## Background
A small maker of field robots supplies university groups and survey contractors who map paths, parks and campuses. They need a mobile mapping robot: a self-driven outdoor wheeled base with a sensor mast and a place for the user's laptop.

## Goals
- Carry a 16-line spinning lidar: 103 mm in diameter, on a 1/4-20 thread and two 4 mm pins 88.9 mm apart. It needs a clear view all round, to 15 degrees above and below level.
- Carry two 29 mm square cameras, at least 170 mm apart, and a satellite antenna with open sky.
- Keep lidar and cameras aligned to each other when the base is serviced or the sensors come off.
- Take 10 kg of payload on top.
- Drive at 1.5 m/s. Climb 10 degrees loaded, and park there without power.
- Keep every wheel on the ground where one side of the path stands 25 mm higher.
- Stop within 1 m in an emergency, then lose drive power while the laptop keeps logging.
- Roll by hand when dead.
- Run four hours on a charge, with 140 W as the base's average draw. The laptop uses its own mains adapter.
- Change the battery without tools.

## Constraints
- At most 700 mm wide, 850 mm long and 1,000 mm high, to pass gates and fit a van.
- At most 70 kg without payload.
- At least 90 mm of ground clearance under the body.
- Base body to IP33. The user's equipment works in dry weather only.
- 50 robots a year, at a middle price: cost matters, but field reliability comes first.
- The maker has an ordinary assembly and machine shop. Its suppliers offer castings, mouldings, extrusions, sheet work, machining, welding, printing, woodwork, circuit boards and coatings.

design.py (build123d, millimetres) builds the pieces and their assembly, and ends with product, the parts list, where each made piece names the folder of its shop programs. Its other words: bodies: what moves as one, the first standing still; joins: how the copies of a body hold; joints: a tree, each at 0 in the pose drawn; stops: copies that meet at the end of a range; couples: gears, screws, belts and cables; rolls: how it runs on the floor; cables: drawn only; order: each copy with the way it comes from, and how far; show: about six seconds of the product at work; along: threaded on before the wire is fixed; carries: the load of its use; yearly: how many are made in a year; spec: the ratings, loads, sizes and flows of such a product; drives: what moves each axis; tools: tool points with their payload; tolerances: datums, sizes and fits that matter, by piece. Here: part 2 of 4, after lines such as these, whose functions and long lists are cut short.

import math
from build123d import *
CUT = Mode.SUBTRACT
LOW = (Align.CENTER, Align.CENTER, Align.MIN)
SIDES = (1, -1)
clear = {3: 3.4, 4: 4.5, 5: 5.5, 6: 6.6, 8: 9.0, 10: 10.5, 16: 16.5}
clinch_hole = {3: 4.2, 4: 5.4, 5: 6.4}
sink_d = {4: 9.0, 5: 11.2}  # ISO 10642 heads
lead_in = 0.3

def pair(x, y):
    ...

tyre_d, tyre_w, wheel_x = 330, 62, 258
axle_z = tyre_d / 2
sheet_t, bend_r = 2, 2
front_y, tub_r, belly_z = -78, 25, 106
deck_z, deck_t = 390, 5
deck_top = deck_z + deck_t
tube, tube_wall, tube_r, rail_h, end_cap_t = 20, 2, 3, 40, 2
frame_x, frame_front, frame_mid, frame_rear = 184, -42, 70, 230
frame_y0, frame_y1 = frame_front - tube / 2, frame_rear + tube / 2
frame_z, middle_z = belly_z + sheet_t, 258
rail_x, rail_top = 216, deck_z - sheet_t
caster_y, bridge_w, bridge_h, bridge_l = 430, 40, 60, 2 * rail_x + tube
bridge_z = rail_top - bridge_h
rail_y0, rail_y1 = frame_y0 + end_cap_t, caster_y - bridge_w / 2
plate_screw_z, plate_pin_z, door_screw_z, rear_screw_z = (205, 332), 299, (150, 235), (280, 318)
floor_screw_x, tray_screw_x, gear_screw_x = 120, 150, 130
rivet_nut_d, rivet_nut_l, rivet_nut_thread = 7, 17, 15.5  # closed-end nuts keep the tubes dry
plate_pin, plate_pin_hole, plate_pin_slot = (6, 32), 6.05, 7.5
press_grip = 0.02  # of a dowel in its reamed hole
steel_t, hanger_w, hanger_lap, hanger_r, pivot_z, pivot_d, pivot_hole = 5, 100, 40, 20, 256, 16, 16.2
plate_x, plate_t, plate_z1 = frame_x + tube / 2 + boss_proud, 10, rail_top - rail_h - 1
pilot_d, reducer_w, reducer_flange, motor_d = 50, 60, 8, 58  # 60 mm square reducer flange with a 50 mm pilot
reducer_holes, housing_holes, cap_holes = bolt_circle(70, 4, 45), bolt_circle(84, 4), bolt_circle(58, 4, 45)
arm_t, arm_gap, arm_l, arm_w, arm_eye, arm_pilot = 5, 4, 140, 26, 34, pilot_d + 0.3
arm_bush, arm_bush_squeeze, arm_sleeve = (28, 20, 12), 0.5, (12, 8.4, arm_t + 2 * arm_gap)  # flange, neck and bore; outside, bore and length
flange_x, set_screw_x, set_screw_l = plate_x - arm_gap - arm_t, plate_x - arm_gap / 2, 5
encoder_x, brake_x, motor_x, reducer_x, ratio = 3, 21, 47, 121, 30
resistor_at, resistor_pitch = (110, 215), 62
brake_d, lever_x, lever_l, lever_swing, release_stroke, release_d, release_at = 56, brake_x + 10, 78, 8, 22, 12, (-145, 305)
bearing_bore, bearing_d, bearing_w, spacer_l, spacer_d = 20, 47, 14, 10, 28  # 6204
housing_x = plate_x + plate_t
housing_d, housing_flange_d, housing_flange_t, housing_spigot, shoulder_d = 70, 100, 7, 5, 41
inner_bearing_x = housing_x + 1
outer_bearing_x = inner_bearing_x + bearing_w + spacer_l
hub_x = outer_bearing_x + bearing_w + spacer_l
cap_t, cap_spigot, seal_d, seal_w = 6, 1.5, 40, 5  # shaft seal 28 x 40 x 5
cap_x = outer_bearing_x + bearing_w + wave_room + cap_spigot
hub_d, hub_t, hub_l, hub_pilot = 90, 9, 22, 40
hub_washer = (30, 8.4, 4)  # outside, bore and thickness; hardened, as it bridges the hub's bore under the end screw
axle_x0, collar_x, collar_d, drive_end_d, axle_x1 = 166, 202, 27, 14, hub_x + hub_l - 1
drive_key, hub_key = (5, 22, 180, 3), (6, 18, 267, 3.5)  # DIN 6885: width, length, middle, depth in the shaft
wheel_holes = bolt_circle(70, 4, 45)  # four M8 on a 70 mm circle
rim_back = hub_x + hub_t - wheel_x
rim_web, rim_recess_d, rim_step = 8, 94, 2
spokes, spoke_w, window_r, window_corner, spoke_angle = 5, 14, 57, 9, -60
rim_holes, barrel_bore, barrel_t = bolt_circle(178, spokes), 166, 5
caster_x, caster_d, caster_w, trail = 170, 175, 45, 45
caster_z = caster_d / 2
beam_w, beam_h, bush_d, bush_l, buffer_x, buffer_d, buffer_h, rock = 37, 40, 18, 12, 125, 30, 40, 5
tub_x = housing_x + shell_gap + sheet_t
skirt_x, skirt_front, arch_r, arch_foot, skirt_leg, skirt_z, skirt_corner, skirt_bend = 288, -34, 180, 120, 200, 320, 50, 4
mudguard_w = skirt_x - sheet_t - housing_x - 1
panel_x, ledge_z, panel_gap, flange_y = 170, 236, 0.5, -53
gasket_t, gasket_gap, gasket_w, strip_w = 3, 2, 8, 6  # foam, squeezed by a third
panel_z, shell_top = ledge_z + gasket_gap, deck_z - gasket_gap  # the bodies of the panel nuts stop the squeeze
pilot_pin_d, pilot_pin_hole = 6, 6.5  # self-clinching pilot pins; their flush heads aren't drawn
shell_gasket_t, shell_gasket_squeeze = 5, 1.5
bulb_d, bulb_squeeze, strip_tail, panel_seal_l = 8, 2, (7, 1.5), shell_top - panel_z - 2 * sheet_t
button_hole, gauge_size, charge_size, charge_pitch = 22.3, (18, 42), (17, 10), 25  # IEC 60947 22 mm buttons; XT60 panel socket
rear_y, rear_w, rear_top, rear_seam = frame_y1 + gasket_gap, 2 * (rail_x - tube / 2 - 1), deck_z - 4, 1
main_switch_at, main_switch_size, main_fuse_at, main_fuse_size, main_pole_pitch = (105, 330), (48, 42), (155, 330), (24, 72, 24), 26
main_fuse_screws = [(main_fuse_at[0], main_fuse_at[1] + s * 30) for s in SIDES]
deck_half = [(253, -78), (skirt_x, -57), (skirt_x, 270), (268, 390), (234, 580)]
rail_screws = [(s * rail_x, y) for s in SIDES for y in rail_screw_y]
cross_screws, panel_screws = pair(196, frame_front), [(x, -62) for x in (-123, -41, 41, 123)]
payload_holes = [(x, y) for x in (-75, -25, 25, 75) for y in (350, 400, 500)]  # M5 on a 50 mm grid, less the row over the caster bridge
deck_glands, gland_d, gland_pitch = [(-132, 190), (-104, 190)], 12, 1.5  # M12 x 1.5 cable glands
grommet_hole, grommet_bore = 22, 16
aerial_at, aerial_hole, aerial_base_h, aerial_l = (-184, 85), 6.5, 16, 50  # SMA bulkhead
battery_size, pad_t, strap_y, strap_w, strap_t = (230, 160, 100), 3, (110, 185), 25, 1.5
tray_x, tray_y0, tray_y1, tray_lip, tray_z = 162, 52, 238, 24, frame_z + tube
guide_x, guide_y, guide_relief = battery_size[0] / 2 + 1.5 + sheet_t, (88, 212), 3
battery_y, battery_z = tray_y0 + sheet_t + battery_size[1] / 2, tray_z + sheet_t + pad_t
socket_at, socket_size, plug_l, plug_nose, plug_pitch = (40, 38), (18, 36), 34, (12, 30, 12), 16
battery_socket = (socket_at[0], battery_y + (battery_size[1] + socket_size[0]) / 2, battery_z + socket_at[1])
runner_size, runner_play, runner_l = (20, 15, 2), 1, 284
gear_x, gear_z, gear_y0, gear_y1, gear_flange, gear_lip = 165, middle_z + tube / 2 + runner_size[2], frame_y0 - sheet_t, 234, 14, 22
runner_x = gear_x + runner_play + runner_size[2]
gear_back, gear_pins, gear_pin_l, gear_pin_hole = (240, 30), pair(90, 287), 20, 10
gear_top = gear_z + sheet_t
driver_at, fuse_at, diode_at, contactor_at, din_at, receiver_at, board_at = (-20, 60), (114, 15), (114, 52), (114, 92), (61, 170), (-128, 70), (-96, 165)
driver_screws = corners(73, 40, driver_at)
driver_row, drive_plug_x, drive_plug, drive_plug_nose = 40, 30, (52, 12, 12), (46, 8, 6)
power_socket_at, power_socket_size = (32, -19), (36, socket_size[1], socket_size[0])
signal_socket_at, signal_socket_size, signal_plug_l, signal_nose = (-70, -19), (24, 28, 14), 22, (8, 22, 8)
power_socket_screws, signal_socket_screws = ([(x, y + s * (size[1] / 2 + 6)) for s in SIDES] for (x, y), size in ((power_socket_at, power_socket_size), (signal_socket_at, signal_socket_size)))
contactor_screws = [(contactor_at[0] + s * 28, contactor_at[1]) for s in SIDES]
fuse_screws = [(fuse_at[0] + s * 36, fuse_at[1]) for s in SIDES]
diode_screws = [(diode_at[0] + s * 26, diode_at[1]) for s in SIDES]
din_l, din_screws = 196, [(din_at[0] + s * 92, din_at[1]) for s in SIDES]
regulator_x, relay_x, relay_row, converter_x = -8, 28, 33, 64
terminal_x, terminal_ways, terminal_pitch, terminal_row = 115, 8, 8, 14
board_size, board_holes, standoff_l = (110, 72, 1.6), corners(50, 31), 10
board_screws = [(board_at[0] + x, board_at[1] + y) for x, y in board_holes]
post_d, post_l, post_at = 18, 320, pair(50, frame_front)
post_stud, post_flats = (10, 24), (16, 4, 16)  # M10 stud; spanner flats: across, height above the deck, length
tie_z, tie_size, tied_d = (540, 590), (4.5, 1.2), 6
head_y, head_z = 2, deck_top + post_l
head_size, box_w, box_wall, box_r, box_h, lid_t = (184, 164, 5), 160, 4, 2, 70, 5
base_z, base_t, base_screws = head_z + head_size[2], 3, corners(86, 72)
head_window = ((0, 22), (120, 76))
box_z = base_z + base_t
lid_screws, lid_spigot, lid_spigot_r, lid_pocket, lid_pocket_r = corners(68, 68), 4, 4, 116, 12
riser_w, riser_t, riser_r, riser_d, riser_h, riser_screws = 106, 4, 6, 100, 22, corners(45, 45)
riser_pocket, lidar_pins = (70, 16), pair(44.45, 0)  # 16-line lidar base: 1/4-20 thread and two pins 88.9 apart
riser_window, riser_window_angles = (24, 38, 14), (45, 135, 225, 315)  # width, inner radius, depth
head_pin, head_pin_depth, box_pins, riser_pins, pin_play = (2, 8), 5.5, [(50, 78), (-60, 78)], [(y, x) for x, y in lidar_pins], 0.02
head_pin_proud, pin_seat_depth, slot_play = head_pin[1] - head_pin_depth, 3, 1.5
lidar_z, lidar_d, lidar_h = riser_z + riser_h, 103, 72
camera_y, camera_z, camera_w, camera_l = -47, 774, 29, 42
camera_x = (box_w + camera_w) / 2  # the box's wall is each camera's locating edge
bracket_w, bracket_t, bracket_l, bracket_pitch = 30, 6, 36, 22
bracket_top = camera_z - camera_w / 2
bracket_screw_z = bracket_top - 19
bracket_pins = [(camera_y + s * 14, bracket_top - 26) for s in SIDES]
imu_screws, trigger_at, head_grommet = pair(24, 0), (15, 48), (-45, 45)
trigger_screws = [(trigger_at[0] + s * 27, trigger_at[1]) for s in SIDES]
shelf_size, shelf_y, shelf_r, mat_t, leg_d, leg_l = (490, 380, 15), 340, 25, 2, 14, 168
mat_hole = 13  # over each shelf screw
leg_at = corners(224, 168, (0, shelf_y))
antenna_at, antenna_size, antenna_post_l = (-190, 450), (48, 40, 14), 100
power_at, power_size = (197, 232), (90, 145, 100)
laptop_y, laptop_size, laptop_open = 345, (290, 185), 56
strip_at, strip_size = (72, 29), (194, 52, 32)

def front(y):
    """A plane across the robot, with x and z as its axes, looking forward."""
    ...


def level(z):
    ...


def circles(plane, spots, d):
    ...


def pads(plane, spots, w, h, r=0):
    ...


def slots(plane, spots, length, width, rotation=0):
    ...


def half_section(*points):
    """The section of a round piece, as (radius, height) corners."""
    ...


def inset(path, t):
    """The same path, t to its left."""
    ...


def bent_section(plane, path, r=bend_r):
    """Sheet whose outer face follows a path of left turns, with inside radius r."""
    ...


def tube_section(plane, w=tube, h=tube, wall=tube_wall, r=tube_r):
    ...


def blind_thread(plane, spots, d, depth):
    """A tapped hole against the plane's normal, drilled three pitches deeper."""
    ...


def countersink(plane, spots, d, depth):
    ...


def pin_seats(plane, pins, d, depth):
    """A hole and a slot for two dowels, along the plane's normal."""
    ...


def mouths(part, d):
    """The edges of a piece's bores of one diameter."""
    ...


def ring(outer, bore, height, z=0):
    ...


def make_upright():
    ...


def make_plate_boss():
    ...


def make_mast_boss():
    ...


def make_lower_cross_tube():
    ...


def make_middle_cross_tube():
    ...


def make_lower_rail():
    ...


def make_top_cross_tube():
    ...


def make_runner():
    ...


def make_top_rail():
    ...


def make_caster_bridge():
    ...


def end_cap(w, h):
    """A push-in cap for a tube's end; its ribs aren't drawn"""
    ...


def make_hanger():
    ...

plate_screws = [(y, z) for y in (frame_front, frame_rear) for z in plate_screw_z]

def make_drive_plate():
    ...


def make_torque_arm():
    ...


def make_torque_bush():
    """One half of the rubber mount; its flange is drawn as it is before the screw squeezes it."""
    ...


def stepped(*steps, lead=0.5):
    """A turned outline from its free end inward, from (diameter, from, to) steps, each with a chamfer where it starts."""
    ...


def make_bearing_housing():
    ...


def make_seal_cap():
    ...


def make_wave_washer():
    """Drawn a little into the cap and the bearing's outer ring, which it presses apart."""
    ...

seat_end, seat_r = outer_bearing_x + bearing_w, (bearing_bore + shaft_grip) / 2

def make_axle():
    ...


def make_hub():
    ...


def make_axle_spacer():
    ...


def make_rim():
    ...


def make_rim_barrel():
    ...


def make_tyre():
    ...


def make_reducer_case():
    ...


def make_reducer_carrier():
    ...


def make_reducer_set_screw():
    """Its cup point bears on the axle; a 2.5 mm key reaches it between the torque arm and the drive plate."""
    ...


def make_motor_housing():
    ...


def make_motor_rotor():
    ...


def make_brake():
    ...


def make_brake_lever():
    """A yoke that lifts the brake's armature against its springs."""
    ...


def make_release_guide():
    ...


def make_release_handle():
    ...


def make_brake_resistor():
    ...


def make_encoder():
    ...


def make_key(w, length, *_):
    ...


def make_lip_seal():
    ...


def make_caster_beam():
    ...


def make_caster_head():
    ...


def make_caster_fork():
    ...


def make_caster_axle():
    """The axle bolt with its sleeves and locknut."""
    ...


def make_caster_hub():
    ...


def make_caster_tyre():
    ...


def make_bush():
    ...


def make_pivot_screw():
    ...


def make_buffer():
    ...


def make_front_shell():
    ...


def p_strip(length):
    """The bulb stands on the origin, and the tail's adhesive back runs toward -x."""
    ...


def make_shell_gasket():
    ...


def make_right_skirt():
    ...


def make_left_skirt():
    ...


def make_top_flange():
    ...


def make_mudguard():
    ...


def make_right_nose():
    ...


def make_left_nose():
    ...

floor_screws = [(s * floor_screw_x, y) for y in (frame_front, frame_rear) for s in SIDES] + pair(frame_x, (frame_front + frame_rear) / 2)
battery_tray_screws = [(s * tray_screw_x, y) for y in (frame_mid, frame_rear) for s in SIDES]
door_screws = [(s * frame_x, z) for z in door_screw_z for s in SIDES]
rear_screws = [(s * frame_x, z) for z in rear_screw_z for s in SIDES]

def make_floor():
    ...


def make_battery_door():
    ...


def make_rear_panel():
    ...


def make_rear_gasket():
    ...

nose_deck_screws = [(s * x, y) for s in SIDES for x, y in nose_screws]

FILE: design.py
def make_deck():
    with BuildPart() as part:
        with BuildSketch() as outline:
            Polygon(*deck_half, *[(-x, y) for x, y in deck_half[::-1]], align=None)
            fillet(outline.vertices().group_by(Axis.Y)[-1], 25)
            fillet(outline.vertices().filter_by(lambda v: v.Y < 400), skirt_bend + sheet_t)
            with Locations(*rail_screws, *cross_screws, *panel_screws, *nose_deck_screws):
                Circle(clear[6] / 2, mode=CUT)
            with Locations(*post_at):
                Circle(clear[post_stud[0]] / 2 + 0.25, mode=CUT)
            with Locations(*payload_holes):
                Circle(2.5, mode=CUT)
            with Locations(*deck_glands):
                Circle(gland_d / 2, mode=CUT)
            with Locations(aerial_at):
                Circle(aerial_hole / 2, mode=CUT)
        extrude(amount=deck_t)
        countersink(Plane(origin=(0, 0, 0), x_dir=(1, 0, 0), z_dir=(0, 0, -1)), [(x, -y) for x, y in leg_at], 5, deck_t + 1)
    return part.part


# Battery and electronics

def make_battery_tray():
    root, middle, length = guide_x - sheet_t - bend_r, sum(guide_y) / 2, guide_y[1] - guide_y[0]
    with BuildPart() as part:
        extrude(bent_section(Plane.YZ, [(tray_y0, tray_lip), (tray_y0, 0), (tray_y1, 0)]), tray_x, both=True)
        extrude(circles(Plane.XY, battery_tray_screws, clear[6]), sheet_t, mode=CUT)
        # a guide is folded up at each side, between the ears for the screws
        extrude(pads(Plane.XY, pair(root - guide_relief + tray_x / 2, middle), tray_x, length + 2 * guide_relief), sheet_t, mode=CUT)
        extrude(bent_section(front(middle), [(-guide_x, tray_lip), (-guide_x, 0), (guide_x, 0), (guide_x, tray_lip)]), length / 2, both=True)
    return part.part


def make_battery_pad():
    with BuildPart() as part:
        extrude(pads(Plane.XY, [(0, 0)], battery_size[0] - 4, battery_size[1] - 4, 5), pad_t)
    return part.part


def make_battery():
    back, mouth = battery_size[1] / 2, Plane.YZ.offset(socket_at[0])
    with BuildPart() as part:
        extrude(pads(Plane.XY, [(0, 0)], *battery_size[:2], 6), battery_size[2])
        socket = [(back + socket_size[0] / 2, socket_at[1])]
        extrude(pads(mouth, socket, *socket_size), -36)  # keyed power socket on the door side, its mouth along +x
        extrude(pads(mouth, socket, *plug_nose[:2]), -plug_nose[2], mode=CUT)
        with BuildSketch(level(72)):  # handle
            with Locations((0, back)):
                RectangleRounded(116, 50, 10)
                RectangleRounded(98, 38, 5, mode=CUT)
        extrude(amount=14)
    return part.part


def make_battery_plug():
    with BuildPart() as part:
        extrude(pads(Plane.YZ, [(0, 0)], socket_size[0] - 2, socket_size[1], 2), plug_l)
        extrude(pads(Plane.YZ, [(0, 0)], plug_nose[0] + 0.04, plug_nose[1] + 0.04), -plug_nose[2])
        extrude(circles(Plane.YZ, [(0, s * plug_pitch / 2) for s in SIDES], 6), plug_l, both=True, mode=CUT)
    return part.part


def make_battery_strap():
    height = battery_size[2] + pad_t + sheet_t
    half = [(guide_x, 0), (guide_x, tray_lip), (battery_size[0] / 2, height)]
    inner = [*half, *[(-x, z) for x, z in half[::-1]]]
    with BuildPart() as part:
        with BuildSketch(Plane.XZ):
            Polygon(*inset([inner[-1], *inner, inner[0]], -strap_t)[1:-1], align=None)
            Polygon(*inner, align=None, mode=CUT)
        extrude(amount=strap_w / 2, both=True)
        extrude(pads(Plane.YZ.offset(-guide_x), [(0, height / 2)], strap_w + 6, 40, 3), -7)  # cam buckle, in reach from the door
    return part.part


gear_screws = driver_screws + contactor_screws + fuse_screws + diode_screws + din_screws + power_socket_screws + signal_socket_screws


def make_electronics_plate():
    bend = sheet_t + bend_r
    with BuildPart() as part:
        path = [(-gear_x, gear_flange), (-gear_x, 0), (gear_x, 0), (gear_x, gear_flange)]
        extrude(bent_section(front(gear_y0 + bend), path), gear_y1 - gear_y0 - 2 * bend, dir=(0, 1, 0))
        extrude(bent_section(Plane.YZ, [(0, sheet_t), (gear_y0, sheet_t), (gear_y0, sheet_t - gear_lip)]), gear_x - 2 * bend, both=True)
        extrude(bent_section(Plane.YZ, [(0, 0), (gear_y1, 0), (gear_y1, gear_back[1])]), gear_back[0] / 2, both=True)
        extrude(circles(Plane.XY, gear_screws, 4), sheet_t, mode=CUT)  # flush studs leave the underside smooth
        extrude(circles(Plane.XY, board_screws, 4.2), sheet_t, mode=CUT)
        extrude(circles(front(gear_y0), pair(gear_screw_x, middle_z - gear_z), clear[6]), -sheet_t, mode=CUT)
        extrude(circles(front(gear_y1), [(x, z - gear_z) for x, z in gear_pins], gear_pin_hole), sheet_t, mode=CUT)
    return part.part


def make_controller_board():
    with BuildPart() as part:
        extrude(pads(Plane.XY, [(0, 0)], *board_size[:2]), board_size[2])
        extrude(circles(Plane.XY, board_holes, 3.2), board_size[2], mode=CUT)
    return part.part


def footed(spots, at, w, d, t=3):
    """The screw-down foot of a bought unit."""
    extrude(pads(Plane.XY, [(0, 0)], w, d, 3), t)
    extrude(circles(Plane.XY, [(x - at[0], y - at[1]) for x, y in spots], clear[4]), t, mode=CUT)


def make_motor_driver():
    with BuildPart() as part:
        footed(driver_screws, driver_at, 160, 100)
        extrude(pads(level(3), [(0, 0)], 130, 100, 2), 20)
        extrude(pads(level(23), [(6 * k, 0) for k in range(-10, 11, 2)], 3, 56), 12)  # cooling fins
        extrude(pads(level(23), [(0, -driver_row), (0, driver_row)], 116, 14, 1), 8)  # sockets for the drives in front, terminals behind
        extrude(pads(level(31), pair(drive_plug_x, -driver_row), *drive_plug_nose[:2]), -drive_plug_nose[2], mode=CUT)
    return part.part


def make_drive_plug():
    with BuildPart() as part:
        extrude(pads(Plane.XY, [(0, 0)], *drive_plug[:2], 1), drive_plug[2])
        extrude(pads(Plane.XY, [(0, 0)], drive_plug_nose[0] + 0.04, drive_plug_nose[1] + 0.04), -drive_plug_nose[2])
    return part.part


def drawer_socket(screws, middle, size, nose):
    """A screw-down socket whose mouth looks along +x; its terminals are on top."""
    length, w, h = size
    with BuildPart() as part:
        footed(screws, middle, length, w + 20)
        extrude(pads(level(3), [(0, 0)], length, w), h)
        extrude(pads(Plane.YZ.offset(length / 2), [(0, 3 + h / 2)], nose[1], nose[0]), -nose[2], mode=CUT)
    return part.part


def make_power_socket():
    return drawer_socket(power_socket_screws, power_socket_at, power_socket_size, plug_nose)


def make_signal_socket():
    return drawer_socket(signal_socket_screws, signal_socket_at, signal_socket_size, signal_nose)


def make_signal_plug():
    with BuildPart() as part:
        extrude(pads(Plane.YZ, [(0, 0)], signal_socket_size[1], signal_socket_size[2] - 2, 2), signal_plug_l)
        extrude(pads(Plane.YZ, [(0, 0)], signal_nose[1] + 0.04, signal_nose[0] + 0.04), -signal_nose[2])
    return part.part


def make_main_fuse():
    w, length, h = main_fuse_size
    with BuildPart() as part:
        footed(main_fuse_screws, main_fuse_at, w, length)
        extrude(pads(level(3), [(0, 0)], w, length - 26, 3), h - 3)
    return part.part


def make_contactor():
    with BuildPart() as part:
        footed(contactor_screws, contactor_at, 68, 26)
        Cylinder(20, 42, align=LOW)
        extrude(circles(level(42), [(0, 11), (0, -11)], 9), 6)
    return part.part


def make_fuse_block():
    with BuildPart() as part:
        footed(fuse_screws, fuse_at, 84, 32)
        extrude(pads(level(3), [(0, 0)], 58, 32, 3), 22)
    return part.part


def make_charge_diode():
    with BuildPart() as part:
        footed(diode_screws, diode_at, 62, 28)
        extrude(pads(level(3), [(0, 0)], 40, 28, 2), 15)
    return part.part


def make_din_rail():
    with BuildPart() as part:
        with BuildSketch(Plane.YZ):
            half = [(13.5, 0), (13.5, 6.5), (17.5, 6.5), (17.5, 7.5), (12.5, 7.5), (12.5, 1)]  # EN 60715 top hat 35 x 7.5
            Polygon(*half, *[(-y, z) for y, z in half[::-1]], align=None)
        extrude(amount=din_l / 2, both=True)
        extrude(circles(Plane.XY, [(x - din_at[0], 0) for x, _ in din_screws], clear[4]), 1, mode=CUT)
    return part.part


def rail_unit(length, height, ways, depth=46, row=terminal_row):
    with BuildPart() as part:
        extrude(pads(level(4.5), [(0, 0)], length, depth), height)
        extrude(pads(level(6.5), [(0, 0)], length, 35), 1, mode=CUT)
        extrude(pads(level(4.5), [(0, 0)], length, 33.8), 2, mode=CUT)
        step = length / ways
        extrude(circles(level(4.5 + height), [((k + 0.5) * step - length / 2, y) for k in range(ways) for y in (-row, row)], 4), -3, mode=CUT)
    return part.part


terminal_ways_x = [(k - (terminal_ways - 1) / 2) * terminal_pitch for k in range(terminal_ways)]


def make_terminal_block():
    with BuildPart() as part:
        add(rail_unit(terminal_ways * terminal_pitch, 34, terminal_ways))
        extrude(circles(level(38.5), [(x, s * terminal_row / 2) for x in terminal_ways_x for s in SIDES], 3), -8, mode=CUT)
    return part.part


def make_terminal_bridge():
    with BuildPart() as part:
        extrude(pads(Plane.XY, [(0, 0)], terminal_ways * terminal_pitch - 2, 4), 3)
        extrude(circles(Plane.XY, [(x, 0) for x in terminal_ways_x], 3.04), -7)
    return part.part


def case(w, d, h, r=4, edge=1.5):
    """The rounded case of a small bought unit."""
    with BuildPart() as part:
        extrude(pads(Plane.XY, [(0, 0)], w, d, r), h)
        fillet(part.edges().group_by(Axis.Z)[-1], edge)
    return part.part


def make_grommet(t, hole=grommet_hole, bore=grommet_bore):
    r = hole / 2
    with BuildPart() as part:
        revolve(half_section((bore / 2, t + 2), (r + 2, t + 2), (r + 3, t), (r, t), (r, 0), (r + 0.7, 0), (r - 1, -2), (bore / 2, -2)), Axis.Z)
    return part.part


def make_gland():
    with BuildPart() as part:
        revolve(half_section((2, -8), (gland_d / 2, -8), (gland_d / 2, 5.5), (8.4, 5.5), (8.4, 16), (6, 22), (2, 22)), Axis.Z)
        extrude(hexagon(Plane.XY, 15), 3.5)
        extrude(circles(Plane.XY, [(0, 0)], 4), 3.5, mode=CUT)
    return part.part


def make_stop_button():
    with BuildPart() as part:
        with BuildSketch(Plane.XZ):
            with BuildLine():
                Polyline((19, 21), (20, 19), (20, 15), (12, 12), (12, 7), (14.5, 6), (14.5, 0), (11, 0), (11, -14), (0, -14), (0, 24))
                TangentArc((0, 24), (19, 21), tangent=(1, 0))
            make_face()
        revolve(axis=Axis.Z)
        extrude(pads(Plane.XY, [(0, 11.5)], 2.8, 2.2), -1.8)  # lug
    return part.part


def make_power_switch_knob():
    with BuildPart() as part:
        revolve(half_section((0, 5), (13, 5), (14.5, 3), (14.5, 0), (11, 0), (11, -14), (0, -14)), Axis.Z)
        extrude(slots(level(5), [(0, 0)], 24, 7, 90), 7)
        extrude(pads(Plane.XY, [(0, 11.5)], 2.8, 2.2), -1.8)  # lug
    return part.part


def make_contact_block():
    with BuildPart() as part:
        Cylinder(14.5, 8, align=(Align.CENTER, Align.CENTER, Align.MAX))
        extrude(pads(level(-8), [(0, 0)], 30, 30, 3), -30)
        extrude(circles(Plane.XY, [(0, 0)], 22), -14, mode=CUT)
    return part.part


def make_main_switch():
    w, depth = main_switch_size
    with BuildPart() as part:
        extrude(pads(Plane.XY, [(0, 0)], w, w, 4), -depth)
        extrude(circles(level(-depth), pair(main_pole_pitch / 2, 14), 14), -6)  # booted M6 terminals
        extrude(circles(Plane.XY, [(0, 0)], 22), -14, mode=CUT)
    return part.part


def make_main_switch_knob():
    with BuildPart() as part:
        revolve(half_section((0, 8), (20, 8), (22, 5), (22, 0), (11, 0), (11, -14), (0, -14)), Axis.Z)
        extrude(slots(level(8), [(0, 0)], 40, 11, 90), 16)
        extrude(pads(Plane.XY, [(0, 11.5)], 2.8, 2.2), -1.8)  # lug
    return part.part


def make_battery_gauge():
    with BuildPart() as part:
        extrude(pads(Plane.XY, [(0, 0)], gauge_size[0] + 3, gauge_size[1] + 3, 1.5), 1.5)
        extrude(pads(Plane.XY, [(0, 0)], gauge_size[0] - 0.4, gauge_size[1] - 0.4, 1), -16)
        with BuildSketch(Plane.YZ):  # sprung barbs
            half = [(gauge_size[1] / 2 - 0.2, -8), (gauge_size[1] / 2 + 0.6, -sheet_t - 0.1)]
            Polygon(*half, *[(-y, z) for y, z in half[::-1]], align=None)
        extrude(amount=4, both=True)
        extrude(pads(level(1.5), [(0, 0)], 13, 34), -0.5, mode=CUT)
    return part.part


def make_charge_socket():
    with BuildPart() as part:
        extrude(slots(Plane.XY, [(0, 0)], 33, 13), 2)
        extrude(pads(Plane.XY, [(0, 0)], charge_size[0] - 0.4, charge_size[1] - 0.4, 1), -14)
        extrude(circles(Plane.XY, pair(charge_pitch / 2, 0), clear[3]), 2, mode=CUT)
        extrude(circles(level(2), pair(3.6, 0), 4.3), -8, mode=CUT)
    return part.part


def make_aerial_base():
    """The bulkhead, whose flange holds an O-ring, with the aerial's coupling nut."""
    with BuildPart() as part:
        revolve(half_section((0, aerial_base_h), (4.5, aerial_base_h), (4.5, 0), (3, 0), (3, -9), (0, -9)), Axis.Z)
        extrude(hexagon(Plane.XY, 13), 3)
        extrude(hexagon(level(7), 10), 6)
    return part.part


def make_aerial():
    with BuildPart() as part:
        revolve(half_section((0, aerial_l), (2.5, aerial_l - 1), (4.5, 0), (0, 0)), Axis.Z)
    return part.part


# Mast and sensor head

post_thread_depth, stud_run_out = 18, 3


def make_mast_post():
    (stud, length), (across, start, flat_l) = post_stud, post_flats
    with BuildPart() as part:
        revolve(half_section((0, -length), *stepped((stud, -length, 0), lead=1), (post_d / 2, 0), (post_d / 2, post_l), (0, post_l)), Axis.Z)
        extrude(pads(level(start), pair(across / 2 + post_d / 2, 0), post_d, post_d), flat_l, mode=CUT)
        blind_thread(level(post_l), [(0, 0)], 6, post_thread_depth)
    return part.part


def make_cable_tie():
    (width, t), apart = tie_size, (post_d + tied_d) / 2
    sine = (post_d - tied_d) / (post_d + tied_d)
    with BuildPart() as part:
        with BuildSketch():
            for grow, mode in ((t, Mode.ADD), (0, CUT)):
                rounds = [(0, post_d / 2 + grow), (apart, tied_d / 2 + grow)]
                tangent = [(r * math.sqrt(1 - sine ** 2), y + r * sine) for y, r in rounds]
                Polygon(*tangent, *[(-x, y) for x, y in tangent[::-1]], align=None, mode=mode)
                for y, r in rounds:
                    with Locations((0, y)):
                        Circle(r, mode=mode)
            with Locations((0, apart + tied_d / 2 + 2.5)):
                Rectangle(5, 4)
        extrude(amount=width / 2, both=True)
    return part.part


head_post_holes = [(x, y - head_y) for x, y in post_at]


def make_head_plate():
    with BuildPart() as part:
        extrude(pads(Plane.XY, [(0, 0)], *head_size[:2], 3), head_size[2])
        extrude(pads(Plane.XY, head_window[:1], *head_window[1], 12), head_size[2], mode=CUT)
        for spots, d in ((head_post_holes, clear[6]), (base_screws, clear[4]), (lid_screws, 9)):
            extrude(circles(Plane.XY, spots, d), head_size[2], mode=CUT)
    return part.part


def make_box_base():
    with BuildPart() as part:
        extrude(pads(Plane.XY, [(0, 0)], *head_size[:2], 3), base_t)
        for spots, d in ((head_post_holes, 12), (lid_screws, clear[4]), (base_screws, clinch_hole[4]), ([head_grommet], grommet_hole),
                         (imu_screws + trigger_screws, 4)):
            extrude(circles(Plane.XY, spots, d), base_t, mode=CUT)
        pin_seats(Plane.XY, box_pins, head_pin[0], base_t)
    return part.part


bracket_screws = [(camera_y + s * bracket_pitch / 2, bracket_screw_z) for s in SIDES]
box_holes = [(y - head_y, z - box_z) for y, z in bracket_screws]
box_pin_holes = [(y - head_y, z - box_z) for y, z in bracket_pins]


def make_camera_box():
    with BuildPart() as part:
        extrude(tube_section(Plane.XY, box_w, box_w, box_wall, box_r), box_h)
        extrude(circles(Plane.YZ, box_holes, clear[4]), box_w, both=True, mode=CUT)
        extrude(circles(Plane.YZ, box_pin_holes, head_pin[0] - press_grip), box_w, both=True, mode=CUT)
        extrude(circles(Plane.XY, box_pins, head_pin[0] - press_grip), head_pin_depth, mode=CUT)
        extrude(circles(level(box_h), box_pins, head_pin[0] - press_grip), -head_pin_depth, mode=CUT)
    return part.part


lid_spigot_w, lid_lead_in = box_w - 2 * box_wall - 1, 1
lidar_screw_hole, pin_hole, pin_depth = 6.8, 4 - press_grip, 7


def make_box_lid():
    with BuildPart() as part:
        extrude(pads(Plane.XY, [(0, 0)], box_w, box_w, box_r), lid_t)
        extrude(pads(Plane.XY, [(0, 0)], lid_spigot_w, lid_spigot_w, lid_spigot_r), -lid_spigot)
        chamfer(part.edges().group_by(Axis.Z)[0], lid_lead_in)
        extrude(pads(Plane.XY, [(0, 0)], lid_pocket, lid_pocket, lid_pocket_r), -lid_spigot, mode=CUT)
        extrude(circles(Plane.XY, lid_screws + riser_screws, 4), lid_t, both=True, mode=CUT)
        extrude(circles(Plane.XY, riser_pins, pin_hole), lid_t, mode=CUT)
        pin_seats(Plane.XY, box_pins, head_pin[0], pin_seat_depth)
    return part.part


def riser_window_at(angle):
    width, inner, _ = riser_window
    with BuildSketch() as sketch:
        with PolarLocations(inner + width / 2, 1, start_angle=angle):
            RectangleRounded(width, width, 5)
    return sketch.sketch


def make_lidar_riser():
    with BuildPart() as part:
        extrude(pads(Plane.XY, [(0, 0)], riser_w, riser_w, riser_r), riser_t)
        Cylinder(riser_d / 2, riser_h, align=LOW)
        Cylinder(riser_pocket[0] / 2, riser_pocket[1], align=LOW, mode=CUT)
        Cylinder(lidar_screw_hole / 2, riser_h, align=LOW, mode=CUT)
        extrude(circles(Plane.XY, riser_screws, clear[4]), riser_t, mode=CUT)
        extrude(circles(level(riser_h), lidar_pins, pin_hole), -pin_depth, mode=CUT)
        chamfer(mouths(part, pin_hole).group_by(Axis.Z)[-1], lead_in)
        pin_seats(Plane.XY, riser_pins, 4, pin_depth + 0.5)
        for angle in riser_window_angles:
            extrude(Pos(0, 0, riser_h) * riser_window_at(angle), -riser_window[2], mode=CUT)
    return part.part


camera_holes = [(s * bracket_pitch / 2, camera_x - box_w / 2) for s in SIDES]
bracket_threads = [(bracket_top - z, y - camera_y) for y, z in bracket_screws]
bracket_pin_holes = [(bracket_top - z, y - camera_y) for y, z in bracket_pins]


def make_camera_bracket():
    with BuildPart() as part:
        with BuildSketch(Plane.XZ):
            Polygon((0, 0), (bracket_w, 0), (bracket_w, bracket_t), (bracket_t, bracket_t), (bracket_t, bracket_w), (0, bracket_w), align=None)
        extrude(amount=bracket_l / 2, both=True)
        extrude(circles(Plane.YZ, camera_holes, clear[3]), bracket_t, mode=CUT)
        extrude(circles(Plane.XY, bracket_threads, 4), bracket_t, mode=CUT)
        pin_seats(Plane.XY, bracket_pin_holes, head_pin[0], pin_seat_depth)
    return part.part


def make_camera():
    with BuildPart() as part:
        extrude(pads(Plane.XZ, [(0, 0)], camera_w, camera_w, 2), camera_l / 2, both=True)
        extrude(circles(front(-camera_l / 2), [(0, 0)], 25.4), -4.5, mode=CUT)  # C mount
        extrude(circles(level(-camera_w / 2), [(0, y) for y, _ in camera_holes], 3), 5, mode=CUT)
        extrude(pads(front(camera_l / 2), [(0, 3)], 20, 10, 2), -26)  # locking USB plug
        extrude(circles(front(camera_l / 2 + 26), pair(7, 3), 4.5), -6)  # its two thumb screws
        extrude(circles(front(camera_l / 2), [(0, -8)], 9), -20)  # trigger plug
    return part.part


lens_rings, lens_screw_depth = [(15.5, 14), (15, 28)], 2.5  # radius and place of the iris and focus rings


def make_lens():
    with BuildPart() as part:
        revolve(half_section((0, -4), (12.7, -4), (12.7, 0), (14, 0), (14, 10), (15.5, 10), (15.5, 18), (13.5, 18), (13.5, 22), (15, 22), (15, 34), (13.5, 34), (13.5, 38), (16, 41), (16, 56), (14, 56), (12, 50), (0, 52)), Axis.Z)
        for r, z in lens_rings:
            extrude(circles(front(r), [(0, z)], 2), lens_screw_depth + 1, mode=CUT)
    return part.part


def make_lens_screw():
    with BuildPart() as part:
        revolve(half_section((0, -lens_screw_depth), (1, -lens_screw_depth), (1, 2), (2.5, 2), (2.5, 6), (0, 6)), Axis.Z)
    return part.part


# The lidar is one bought unit; its motor, bearing and encoder aren't drawn

def make_lidar_base():
    with BuildPart() as part:
        revolve(half_section((0, 0), (lidar_d / 2 - 1, 0), (lidar_d / 2, 1), (lidar_d / 2, 17), (5, 17), (5, 40), (0, 40)), Axis.Z)
        extrude(circles(Plane.XY, [(0, 0)], 6.35), 9, mode=CUT)
        extrude(circles(Plane.XY, lidar_pins, 4.05), 6, mode=CUT)
        extrude(circles(Plane(origin=(44, 22, 9), z_dir=(2, 1, 0)), [(0, 0)], 11), 13)  # cable outlet
    return part.part


def make_lidar_cap():
    with BuildPart() as part:
        extrude(circles(level(58), [(0, 0)], lidar_d), lidar_h - 58)
        fillet(part.edges().sort_by(Axis.Z)[-1], 5)
    return part.part


def make_lidar_rotor():
    with BuildPart() as part:
        extrude(circles(level(17.5), [(0, 0)], 88), 6)
        extrude(pads(level(23.5), [(0, 0)], 56, 62, 4), 32)
        extrude(circles(front(-31), pair(13, 40), 24), 5)  # sending and receiving lenses
        extrude(circles(level(17.5), [(0, 0)], 10.1), 24, mode=CUT)
    return part.part


def make_inertial_unit():
    with BuildPart() as part:
        footed(imu_screws, (0, 0), 58, 42)
        extrude(pads(level(3), [(0, 0)], 36, 42, 3), 20)
    return part.part


def make_trigger_unit():
    with BuildPart() as part:
        footed(trigger_screws, trigger_at, 64, 32)
        extrude(pads(level(3), [(0, 0)], 42, 32, 2), 15)
    return part.part


# Shelf and equipment

leg_thread_depth = 18


def make_shelf_leg(length=leg_l):
    with BuildPart() as part:
        Cylinder(leg_d / 2, length, align=LOW)
        blind_thread(level(length), [(0, 0)], 5, leg_thread_depth)
        blind_thread(Plane(origin=(0, 0, 0), z_dir=(0, 0, -1)), [(0, 0)], 5, leg_thread_depth)
    return part.part


def make_antenna_post():
    return make_shelf_leg(antenna_post_l)


def make_antenna_plate():
    with BuildPart() as part:
        extrude(pads(Plane.XY, [(0, 0)], *antenna_size[:2], 10), deck_t)
        countersink(level(deck_t), [(0, 0)], 5, deck_t + 1)
    return part.part


shelf_holes = [(x, y - shelf_y) for x, y in leg_at]


def make_shelf():
    with BuildPart() as part:
        extrude(pads(Plane.XY, [(0, 0)], *shelf_size[:2], shelf_r), shelf_size[2])
        countersink(level(shelf_size[2]), shelf_holes, 5, shelf_size[2] + 1)
        countersink(Plane(origin=(0, 0, 0), x_dir=(1, 0, 0), z_dir=(0, 0, -1)), [(antenna_at[0], shelf_y - antenna_at[1])], 5, shelf_size[2] + 1)
    return part.part


def make_shelf_mat():
    with BuildPart() as part:
        extrude(pads(Plane.XY, [(0, 0)], shelf_size[0] - 6, shelf_size[1] - 6, shelf_r - 3), mat_t)
        extrude(circles(Plane.XY, shelf_holes, mat_hole), mat_t, mode=CUT)
        extrude(circles(Plane.XY, [(antenna_at[0], antenna_at[1] - shelf_y)], leg_d + 1), mat_t, mode=CUT)  # the antenna's post stands on the wood
    return part.part


def make_laptop():
    w, d = laptop_size
    with BuildPart() as part:
        extrude(pads(Plane.XY, [(0, d / 2)], w, d, 8), 11)
        extrude(pads(level(11), [(19 * i, 32 + 18 * j) for i in range(-6, 7) for j in range(5)], 15, 14), 1)
        extrude(pads(level(11), [(0, 148)], 95, 52, 3), -0.5, mode=CUT)
        lid = Plane(origin=(0, 4, 8), x_dir=(1, 0, 0), z_dir=(0, -math.sin(math.radians(laptop_open)), -math.cos(math.radians(laptop_open))))
        extrude(pads(lid, [(0, d / 2)], w, d, 6), 6)
        extrude(pads(lid, [(0, d / 2 + 4)], w - 24, d - 32), 0.5, mode=CUT)
    return part.part


def make_power_unit():
    w, d, h = power_size
    with BuildPart() as part:
        extrude(pads(Plane.XY, [(0, 0)], w, d, 13), h)
        fillet(part.edges().group_by(Axis.Z)[-1], 6)
        extrude(pads(front(d / 2), [(0, 66)], 44, 36, 4), 1.5, mode=CUT)  # outlet panel
        extrude(slots(Plane.YZ.offset(-w / 2), [(0, 30 + 8 * k) for k in range(5)], 70, 3), 1.5, mode=CUT)
        extrude(pads(level(h), [(0, 0)], 50, 80, 10), -8, mode=CUT)  # room for the fingers under the handle
        for s in SIDES:  # seams between the shell and its end caps
            with BuildSketch(front(s * (d / 2 - 14))):
                with Locations((0, h / 2)):
                    Rectangle(w + 2, h + 2)
                    RectangleRounded(w - 2, h - 2, 5, mode=CUT)
                with Locations((0, h)):
                    Rectangle(24, 4, mode=CUT)
            extrude(amount=0.6, both=True, mode=CUT)
    return part.part


def make_power_unit_handle():
    with BuildPart() as part:
        with BuildSketch(Plane.YZ):
            with BuildLine():
                FilletPolyline((-62, 0), (-54, 24), (54, 24), (62, 0), radius=12)
                FilletPolyline((-52, 0), (-47, 17), (47, 17), (52, 0), radius=7)
                Line((-62, 0), (-52, 0))
                Line((62, 0), (52, 0))
            make_face()
        extrude(amount=9, both=True)
    return part.part


def make_power_unit_fan_guard():
    with BuildPart() as part:
        Cylinder(26, 2, align=LOW)
        with BuildSketch():
            with PolarLocations(13, 5):
                SlotOverall(15, 6, rotation=55)
        extrude(amount=2, mode=CUT)
    return part.part


def make_strip_face():
    with BuildPart() as part:
        extrude(pads(Plane.XY, [(0, 0)], strip_size[0] - 40, strip_size[1] - 12, 6), 2)
        extrude(pads(Plane.XY, [(x + s * 6, 0) for x in (-54, -18, 18, 54) for s in SIDES], 2, 8), 2, mode=CUT)
    return part.part


# Standard fasteners and bearings

def hexagon(plane, across_flats):
    with BuildSketch(plane) as sketch:
        RegularPolygon(across_flats / 2, 6, major_radius=False)
    return sketch.sketch


def screw(kind, d, length):
    cap_head, button_head = {3: 5.5, 4: 7, 5: 8.5, 6: 10, 6.35: 9.5, 8: 13}, {3: 5.7, 4: 7.6, 5: 9.5, 6: 10.5, 8: 14}
    if kind == "cap":
        top, head = d, [(cap_head[d] * 0.45, d), (cap_head[d] / 2, d * 0.9), (cap_head[d] / 2, 0), (d / 2, 0)]
    elif kind == "button":
        r = button_head[d] / 2
        top, head = 0.55 * d, [(0.45 * r, 0.55 * d), (0.9 * r, 0.22 * d), (r, 0.08 * d), (r, 0), (d / 2, 0)]
    else:
        top, head = 0, [(sink_d[d] / 2, 0), (d / 2, (d - sink_d[d]) / 2)]
    with BuildPart() as part:
        revolve(half_section((0, top), *head, (d / 2, 0.4 - length), (d / 2 - 0.4, -length), (0, -length)), Axis.Z)
        extrude(hexagon(level(top), d * (0.8 if kind == "cap" else 0.62)), -0.4 * d, mode=CUT)
    return part.part


def nut(d, across_flats, height, total):
    with BuildPart() as part:
        extrude(hexagon(Plane.XY, across_flats), height)
        Cylinder(across_flats * 0.45, total, align=LOW)
        Cylinder(d / 2, total, align=LOW, mode=CUT)
    return part.part


def dowel(d, length):
    with BuildPart() as part:
        Cylinder(d / 2, length, align=LOW)
        chamfer(part.edges().filter_by(GeomType.CIRCLE), d / 10)
    return part.part


def stud(d, length):
    with BuildPart() as part:
        revolve(half_section((0, 0), (d / 2, 0), (d / 2, length - 0.4), (d / 2 - 0.4, length), (0, length)), Axis.Z)
    return part.part


def make_rivet_nut():
    with BuildPart() as part:
        extrude(circles(Plane.XY, [(0, 0)], rivet_nut_d), -rivet_nut_l)
        extrude(circles(Plane.XY, [(0, 0)], 5), -rivet_nut_thread, mode=CUT)
    return part.part


def pilot_pin(length):
    with BuildPart() as part:
        revolve(half_section((0, 0), (pilot_pin_d / 2, 0), (pilot_pin_d / 2, length - 2), (pilot_pin_d / 2 - 1, length), (0, length)), Axis.Z)
        Cylinder(pilot_pin_hole / 2 + 0.025, sheet_t, align=LOW)
    return part.part


def thumb_screw(d, length):
    """DIN 464, without its knurl"""
    with BuildPart() as part:
        revolve(half_section((0, 11.5), (10, 11.5), (10, 7.5), (5, 7.5), (5, 0), (d / 2, 0), (d / 2, 0.4 - length), (d / 2 - 0.4, -length), (0, -length)), Axis.Z)
    return part.part


def clinch_nut(d, outer, height=2):
    with BuildPart() as part:
        revolve(half_section((d / 2, height), (outer / 2, height), (outer / 2, 0), (clinch_hole[d] / 2, 0), (clinch_hole[d] / 2, -0.9), (d / 2, -0.9)), Axis.Z)
    return part.part


def bearing(bore, outer, width, land):
    """Inner ring, and outer ring with its seals."""
    r, seal = land / 2 + 0.1, outer * 0.43
    with BuildPart() as part:
        revolve(half_section((r, 0.3), (seal, 0.3), (seal, 0), (outer / 2, 0), (outer / 2, width), (seal, width), (seal, width - 0.3), (r, width - 0.3)), Axis.Z)
    return ring(land, bore, width), part.part


def at(x, y, z, way=(0, 0, 1)):
    """A place whose z axis points along way."""
    return Location(Plane(origin=(x, y, z), x_dir=(0, 0, 1) if way[0] else (1, 0, 0), z_dir=way))


UP, DOWN, FORE, AFT = (0, 0, 1), (0, 0, -1), (0, -1, 0), (0, 1, 0)

if __name__ == "__main__":
    drives = [at(0, 0, axle_z, (s, 0, 0)) for s in SIDES]
    axles = [d * Rot(0, 0, spoke_angle) for d in drives]
    wheels = [a * Pos(0, 0, wheel_x) for a in axles]
    forks = [Pos(s * caster_x, caster_y, 0) for s in SIDES]
    rollers = [at(s * caster_x, caster_y + trail, caster_z, (s, 0, 0)) for s in SIDES]
    head = Pos(0, head_y, 0)
    lidar = head * Pos(0, 0, lidar_z)
    flip = Rot(180, 0, 0)
    beam_top = pivot_z + beam_h / 2
    resistors = [at(s * plate_x, *resistor_at, (-s, 0, 0)) * Rot(0, 0, 90) for s in SIDES]
    release = at(release_at[0], rear_y + sheet_t, release_at[1], AFT)
    arms = [at(s * (flange_x + arm_t / 2), 0, axle_z, (s, 0, 0)) * Rot(0, 0, -90 * s) * Pos(0, 0, -arm_t / 2) for s in SIDES]
    eyes = [at(s * (flange_x - arm_gap), arm_l, axle_z, (-s, 0, 0)) for s in SIDES]
    jambs = [Pos(s * panel_x, front_y + sheet_t, 0) for s in SIDES]
    mirrored = [Rot(0, 90 - 90 * s, 0) for s in SIDES]
    power_socket, signal_socket = Pos(*power_socket_at, gear_top), Pos(*signal_socket_at, gear_top) * Rot(0, 0, 180)
    main_switch = at(main_switch_at[0], rear_y, main_switch_at[1], AFT) * Rot(0, 0, 180)

    upright, low_cross, low_rail, top_cross, top_rail, hanger = make_upright(), make_lower_cross_tube(), make_lower_rail(), make_top_cross_tube(), make_top_rail(), make_hanger()
    drive_plate, housing, seal_cap, axle, axle_ring, hub = make_drive_plate(), make_bearing_housing(), make_seal_cap(), make_axle(), make_axle_spacer(), make_hub()
    rim, barrel, tyre = make_rim(), make_rim_barrel(), make_tyre()
    axle_inner, axle_outer = bearing(bearing_bore, bearing_d, bearing_w, 28.6)
    top_flange, mudguard, post, leg = make_top_flange(), make_mudguard(), make_mast_post(), make_shelf_leg()
    m3_button, m3_cap = screw("button", 3, 8), screw("cap", 3, 10)
    m4_button, m4_cap, m4_sunk, m4_tie = screw("button", 4, 8), screw("cap", 4, 10), screw("sunk", 4, 12), screw("cap", 4, 75)
    m5_button, m5_cap, m5_sunk, m5_long = screw("button", 5, 16), screw("cap", 5, 14), screw("sunk", 5, 16), screw("sunk", 5, 30)
    m5_short, m6_cap, m8_cap = screw("cap", 5, 12), screw("cap", 6, 20), screw("cap", 8, 16)
    m4_clinch, m5_clinch, rivet_nut = clinch_nut(4, 7.9), clinch_nut(5, 8.7), make_rivet_nut()
    m4_stud, m4_nut, wide_washer = stud(4, 12), nut(4, 7, 3.2, 5), ring(30, 8.4, 2.5)
    contact_block, small_pin, large_pin = make_contact_block(), dowel(*head_pin), dowel(4, 12)

    assembly = Compound(children=[
        *[Pos(0, y, frame_z + tube / 2) * low_cross for y in (frame_front, frame_mid, frame_rear)],  # Lower cross tube
        *[Pos(s * frame_x, y, frame_z) * upright for s in SIDES for y in (frame_front, frame_rear)],  # Upright
        *[Pos(s * frame_x, (frame_front + frame_rear) / 2, frame_z + tube / 2) * low_rail for s in SIDES],  # Lower rail
        *[Pos(0, y, middle_z) * make_middle_cross_tube() for y in (frame_front, frame_rear)],  # Middle cross tube
        *[Pos(-s * runner_x, (frame_front + frame_rear) / 2, middle_z + (tube + runner_size[0]) / 2) * m * make_runner() for s, m in zip(SIDES, mirrored)],  # Runner
        *[Pos(0, y, deck_z - tube / 2) * top_cross for y in (frame_front, frame_rear)],  # Top cross tube
        *[Pos(s * rail_x, 0, rail_top - rail_h / 2) * top_rail for s in SIDES],  # Top rail
        Pos(0, caster_y, bridge_z + bridge_h / 2) * make_caster_bridge(),  # Caster bridge-1
        *[at(0, y, pivot_z, FORE) * hanger for y in (caster_y - bridge_w / 2, caster_y + bridge_w / 2 + steel_t)],  # Hanger
        *[at(s * plate_x, y, z, (s, 0, 0)) * make_plate_boss() for s in SIDES for y, z in plate_screws],  # Plate boss
        *[Pos(x, y, deck_z) * make_mast_boss() for x, y in post_at],  # Mast boss
        *[at(s * (frame_x - tube / 2), y, plate_pin_z, (s, 0, 0)) * dowel(*plate_pin) for s in SIDES for y in (frame_front, frame_rear)],  # Plate pin
        *[at(s * rail_x, rail_y0, rail_top - rail_h / 2, FORE) * end_cap(tube, rail_h) for s in SIDES],  # Rail cap
        *[at(s * bridge_l / 2, caster_y, bridge_z + bridge_h / 2, (s, 0, 0)) * end_cap(bridge_h, bridge_w) for s in SIDES],  # Bridge cap
        *[Pos(x, y, rail_top) * rivet_nut for x, y in rail_screws],  # Rivet nut
        *[Pos(x, y, deck_z) * rivet_nut for x, y in cross_screws],  # Rivet nut
        *[Pos(x, y, frame_z) * flip * rivet_nut for x, y in floor_screws],  # Rivet nut
        *[Pos(x, y, tray_z) * rivet_nut for x, y in battery_tray_screws],  # Rivet nut
        *[at(x, frame_y1, z, AFT) * rivet_nut for x, z in door_screws + rear_screws],  # Rivet nut
        *[at(x, frame_y0, z, FORE) * rivet_nut for x, z in pair(gear_screw_x, middle_z)],  # Rivet nut

        *[at(s * (rail_x - tube / 2), (frame_y0 + frame_y1) / 2, plate_z1 + bulb_d / 2 - bulb_squeeze, (0, s, 0)) * Rot(0, 0, 90 * s) * p_strip(frame_y1 - frame_y0) for s in SIDES],  # Rail seal

        *[Location(Plane.YZ.offset(x)) * Pos(0, axle_z) * drive_plate for x in (plate_x, -housing_x)],  # Drive plate
        *[at(s * housing_x, y, z, (s, 0, 0)) * m6_cap for s in SIDES for y, z in plate_screws],  # Plate screw, thread lock
        *[r * make_brake_resistor() for r in resistors],  # Brake resistor
        *[r * Pos(x, 0, 3) * m4_button for r in resistors for x, _ in pair(resistor_pitch / 2, 0)],  # Resistor screw, thread lock
        *[d * make_reducer_case() for d in drives],  # Reducer case
        *[a * make_reducer_carrier() for a in axles],  # Reducer carrier
        *[a * at(0, (drive_end_d - 0.03) / 2, set_screw_x, AFT) * make_reducer_set_screw() for a in axles],  # Reducer set screw
        *[d * ring(13, 8, 18, reducer_x + 3) for d in drives],  # Reducer sun
        *[d * make_motor_housing() for d in drives],  # Motor housing
        *[d * ring(52, 31, 46, motor_x + 14) for d in drives],  # Motor stator
        *[d * make_motor_rotor() for d in drives],  # Motor rotor
        *[d * Pos(0, 0, x) * ring(22, 8.05, 7) for d in drives for x in (motor_x, reducer_x - 7)],  # Motor bearing
        *[d * make_brake() for d in drives],  # Brake
        *[d * make_brake_lever() for d in drives],  # Brake lever
        *[d * ring(44, 8, 4, motor_x - 5) for d in drives],  # Brake disc
        *[d * make_encoder() for d in drives],  # Encoder
        *[d * ring(32, 8, 2, encoder_x + 8) for d in drives],  # Encoder disc
        *[arm * make_torque_arm() for arm in arms],  # Torque arm
        *[d * at(x, y, flange_x - reducer_flange, DOWN) * m5_cap for d in drives for x, y in reducer_holes],  # Reducer screw, thread lock
        *[arm * at(arm_l, 0, z, way) * make_torque_bush() for arm in arms for z, way in ((arm_t, UP), (0, DOWN))],  # Torque bush
        *[eye * ring(*arm_sleeve, -arm_sleeve[2]) for eye in eyes],  # Torque sleeve
        *[eye * wide_washer for eye in eyes],  # Torque washer
        *[eye * Pos(0, 0, 2.5) * screw("cap", 8, 25) for eye in eyes],  # Torque screw, thread lock
        *[d * housing for d in drives],  # Bearing housing
        *[d * Pos(x, y, housing_x + housing_flange_t) * m8_cap for d in drives for x, y in housing_holes],  # Housing screw, thread lock
        *[d * Pos(0, 0, x) * axle_outer for d in drives for x in (inner_bearing_x, outer_bearing_x)],  # Axle bearing outer
        *[d * Pos(0, 0, x) * axle_inner for d in drives for x in (inner_bearing_x, outer_bearing_x)],  # Axle bearing inner
        *[a * axle for a in axles],  # Axle
        *[d * Pos(0, 0, x + bearing_w) * axle_ring for d in drives for x in (inner_bearing_x, outer_bearing_x)],  # Axle spacer
        *[d * Pos(0, 0, seat_end) * make_wave_washer() for d in drives],  # Wave washer
        *[d * seal_cap for d in drives],  # Seal cap
        *[d * Pos(0, 0, cap_x + cap_t - seal_w) * make_lip_seal() for d in drives],  # Lip seal
        *[d * Pos(x, y, cap_x + cap_t) * m4_sunk for d in drives for x, y in cap_holes],  # Cap screw, thread lock
        *[a * Pos(drive_end_d / 2 - drive_key[3], 0, drive_key[2]) * make_key(*drive_key) for a in axles],  # Drive key
        *[a * Pos(bearing_bore / 2 - hub_key[3], 0, hub_key[2]) * make_key(*hub_key) for a in axles],  # Hub key
        *[a * hub for a in axles],  # Hub
        *[a * Pos(0, 0, hub_x + hub_l) * ring(*hub_washer) for a in axles],  # Hub washer
        *[a * Pos(0, 0, hub_x + hub_l + hub_washer[2]) * screw("button", 8, 16) for a in axles],  # Hub screw, thread lock
        *[w * rim for w in wheels],  # Rim
        *[w * barrel for w in wheels],  # Rim barrel
        *[w * tyre for w in wheels],  # Tyre
        *[w * at(x, y, rim_back - barrel_t, DOWN) * m5_short for w in wheels for x, y in rim_holes],  # Rim screw, thread lock
        *[w * Pos(x, y, rim_back + rim_web) * m8_cap for w in wheels for x, y in wheel_holes],  # Wheel screw, thread lock

        Pos(0, caster_y, pivot_z) * make_caster_beam(),  # Caster beam-1
        *[at(0, caster_y + s * beam_w / 2, pivot_z, (0, s, 0)) * make_bush() for s in SIDES],  # Pivot bush
        at(0, caster_y - bridge_w / 2 - steel_t, pivot_z, FORE) * make_pivot_screw(),  # Pivot screw-1
        at(0, caster_y + bridge_w / 2 + steel_t, pivot_z, AFT) * ring(24, 13, 2.5),  # Pivot washer-1
        at(0, caster_y + bridge_w / 2 + steel_t + 2.5, pivot_z, AFT) * nut(12, 18, 10.8, 14.4),  # Pivot nut-1
        *[Pos(s * buffer_x, caster_y, beam_top) * make_buffer() for s in SIDES],  # Buffer
        *[f * make_caster_head() for f in forks],  # Caster head
        *[f * make_caster_fork() for f in forks],  # Caster fork
        *[r * make_caster_axle() for r in rollers],  # Caster axle
        *[r * make_caster_hub() for r in rollers],  # Caster hub
        *[r * make_caster_tyre() for r in rollers],  # Caster tyre
        *[f * Pos(0, 0, beam_top) * ring(30, 17, 3) for f in forks],  # Caster washer
        *[f * Pos(0, 0, beam_top + 3) * nut(16, 24, 14.8, 19.6) for f in forks],  # Caster nut

        Pos(0, 0, belly_z) * make_floor(),  # Floor-1
        *[at(x, y, belly_z, DOWN) * m5_button for x, y in floor_screws],  # Floor screw, thread lock
        Pos(0, 0, tray_z) * make_battery_tray(),  # Battery tray-1
        *[Pos(x, y, tray_z + sheet_t) * m5_button for x, y in battery_tray_screws],  # Tray screw, thread lock
        Pos(0, battery_y, tray_z + sheet_t) * make_battery_pad(),  # Battery pad-1
        Pos(0, battery_y, battery_z) * make_battery(),  # Battery-1
        Pos(*battery_socket) * make_battery_plug(),  # Battery plug-1
        *[Pos(0, y, tray_z) * make_battery_strap() for y in strap_y],  # Battery strap
        at(0, frame_y1 + gasket_t, 0, FORE) * make_rear_gasket(),  # Rear gasket-1
        at(0, rear_y + sheet_t, 0, FORE) * make_battery_door(),  # Battery door-1
        *[at(x, rear_y + sheet_t, z, AFT) * thumb_screw(5, 16) for x, z in door_screws],  # Door screw
        at(0, rear_y + sheet_t, 0, FORE) * make_rear_panel(),  # Rear panel-1
        *[at(x, rear_y + sheet_t, z, AFT) * m5_button for x, z in rear_screws],  # Rear screw, thread lock
        *[at(x, rear_y + sheet_t, z, FORE) * pilot_pin(gear_pin_l) for x, z in gear_pins],  # Drawer pin
        main_switch * make_main_switch(),  # Main switch-1
        main_switch * Pos(0, 0, sheet_t) * make_main_switch_knob(),  # Main switch knob-1
        *[at(x, rear_y + sheet_t, z, FORE) * m4_stud for x, z in main_fuse_screws],  # Fuse stud
        at(main_fuse_at[0], rear_y, main_fuse_at[1], FORE) * make_main_fuse(),  # Main fuse-1
        *[at(x, rear_y - 3, z, FORE) * m4_nut for x, z in main_fuse_screws],  # Fuse nut
        release * make_release_guide(),  # Release guide-1
        release * make_release_handle(),  # Release handle-1
        at(release_at[0], rear_y, release_at[1], FORE) * nut(release_d, 17, 4, 4),  # Release nut-1

        Pos(0, 0, gear_z) * make_electronics_plate(),  # Electronics plate-1
        *[Pos(x, y, gear_z) * m4_stud for x, y in gear_screws],  # Unit stud
        *[at(x, gear_y1, z, FORE) * make_grommet(sheet_t, gear_pin_hole, pilot_pin_d) for x, z in gear_pins],  # Grommet
        *[at(x, gear_y0, z, FORE) * m5_button for x, z in pair(gear_screw_x, middle_z)],  # Electronics plate screw, thread lock
        Pos(*driver_at, gear_top) * make_motor_driver(),  # Motor driver-1
        *[Pos(driver_at[0] + s * drive_plug_x, driver_at[1] - driver_row, gear_top + 31) * make_drive_plug() for s in SIDES],  # Drive plug
        power_socket * make_power_socket(),  # Power socket-1
        power_socket * Pos(power_socket_size[0] / 2, 0, 3 + power_socket_size[2] / 2) * Rot(90, 0, 0) * make_battery_plug(),  # Power plug-1
        signal_socket * make_signal_socket(),  # Signal socket-1
        signal_socket * Pos(signal_socket_size[0] / 2, 0, 3 + signal_socket_size[2] / 2) * make_signal_plug(),  # Signal plug-1
        Pos(*contactor_at, gear_top) * make_contactor(),  # Contactor-1
        Pos(*fuse_at, gear_top) * make_fuse_block(),  # Fuse block-1
        Pos(*diode_at, gear_top) * make_charge_diode(),  # Charge diode-1
        Pos(*din_at, gear_top) * make_din_rail(),  # Terminal rail-1
        Pos(terminal_x, din_at[1], gear_top) * make_terminal_block(),  # Terminal block-1
        *[Pos(terminal_x, din_at[1] + s * terminal_row / 2, gear_top + 38.5) * make_terminal_bridge() for s in SIDES],  # Terminal bridge
        Pos(converter_x, din_at[1], gear_top) * rail_unit(36, 44, 2),  # Payload converter-1
        Pos(regulator_x, din_at[1], gear_top) * rail_unit(36, 44, 4),  # Control converter-1
        Pos(relay_x, din_at[1], gear_top) * rail_unit(35, 56, 4, 86, relay_row),  # Safety relay-1
        *[Pos(x, y, gear_top + (1 if (x, y) in din_screws else 3)) * m4_nut for x, y in gear_screws],  # Unit nut
        Pos(*receiver_at, gear_top) * case(27, 47, 15),  # Radio receiver-1
        *[Pos(x, y, gear_z) * ring(4.2, 3, standoff_l) for x, y in board_screws],  # Standoff
        Pos(*board_at, gear_z + standoff_l) * make_controller_board(),  # Controller board-1
        *[Pos(x, y, gear_z + standoff_l + board_size[2]) * m3_button for x, y in board_screws],  # Board screw, thread lock

        make_right_skirt(),  # Right skirt-1
        make_left_skirt(),  # Left skirt-1
        *[Pos(0, 0, rail_top + sheet_t / 2) * Rot(0, turn, 0) * top_flange for turn in (0, 180)],  # Top flange
        *[Pos(s * (skirt_x - sheet_t - mudguard_w / 2), 0, axle_z) * mudguard for s in SIDES],  # Mudguard
        make_right_nose(),  # Right nose-1
        make_left_nose(),  # Left nose-1
        *[Pos(x, y, deck_z) * ring(6, 5, 8, -8) for x, y in nose_deck_screws],  # Nose insert
        *[Pos(x, y, deck_top) * m5_button for x, y in nose_deck_screws],  # Nose screw, thread lock
        *[at(s * (tub_x - sheet_t + shell_gasket_squeeze - strip_w / 2), frame_y0, (frame_z + shell_top) / 2, FORE) * make_shell_gasket() for s in SIDES],  # Shell gasket
        make_front_shell(),  # Front shell-1
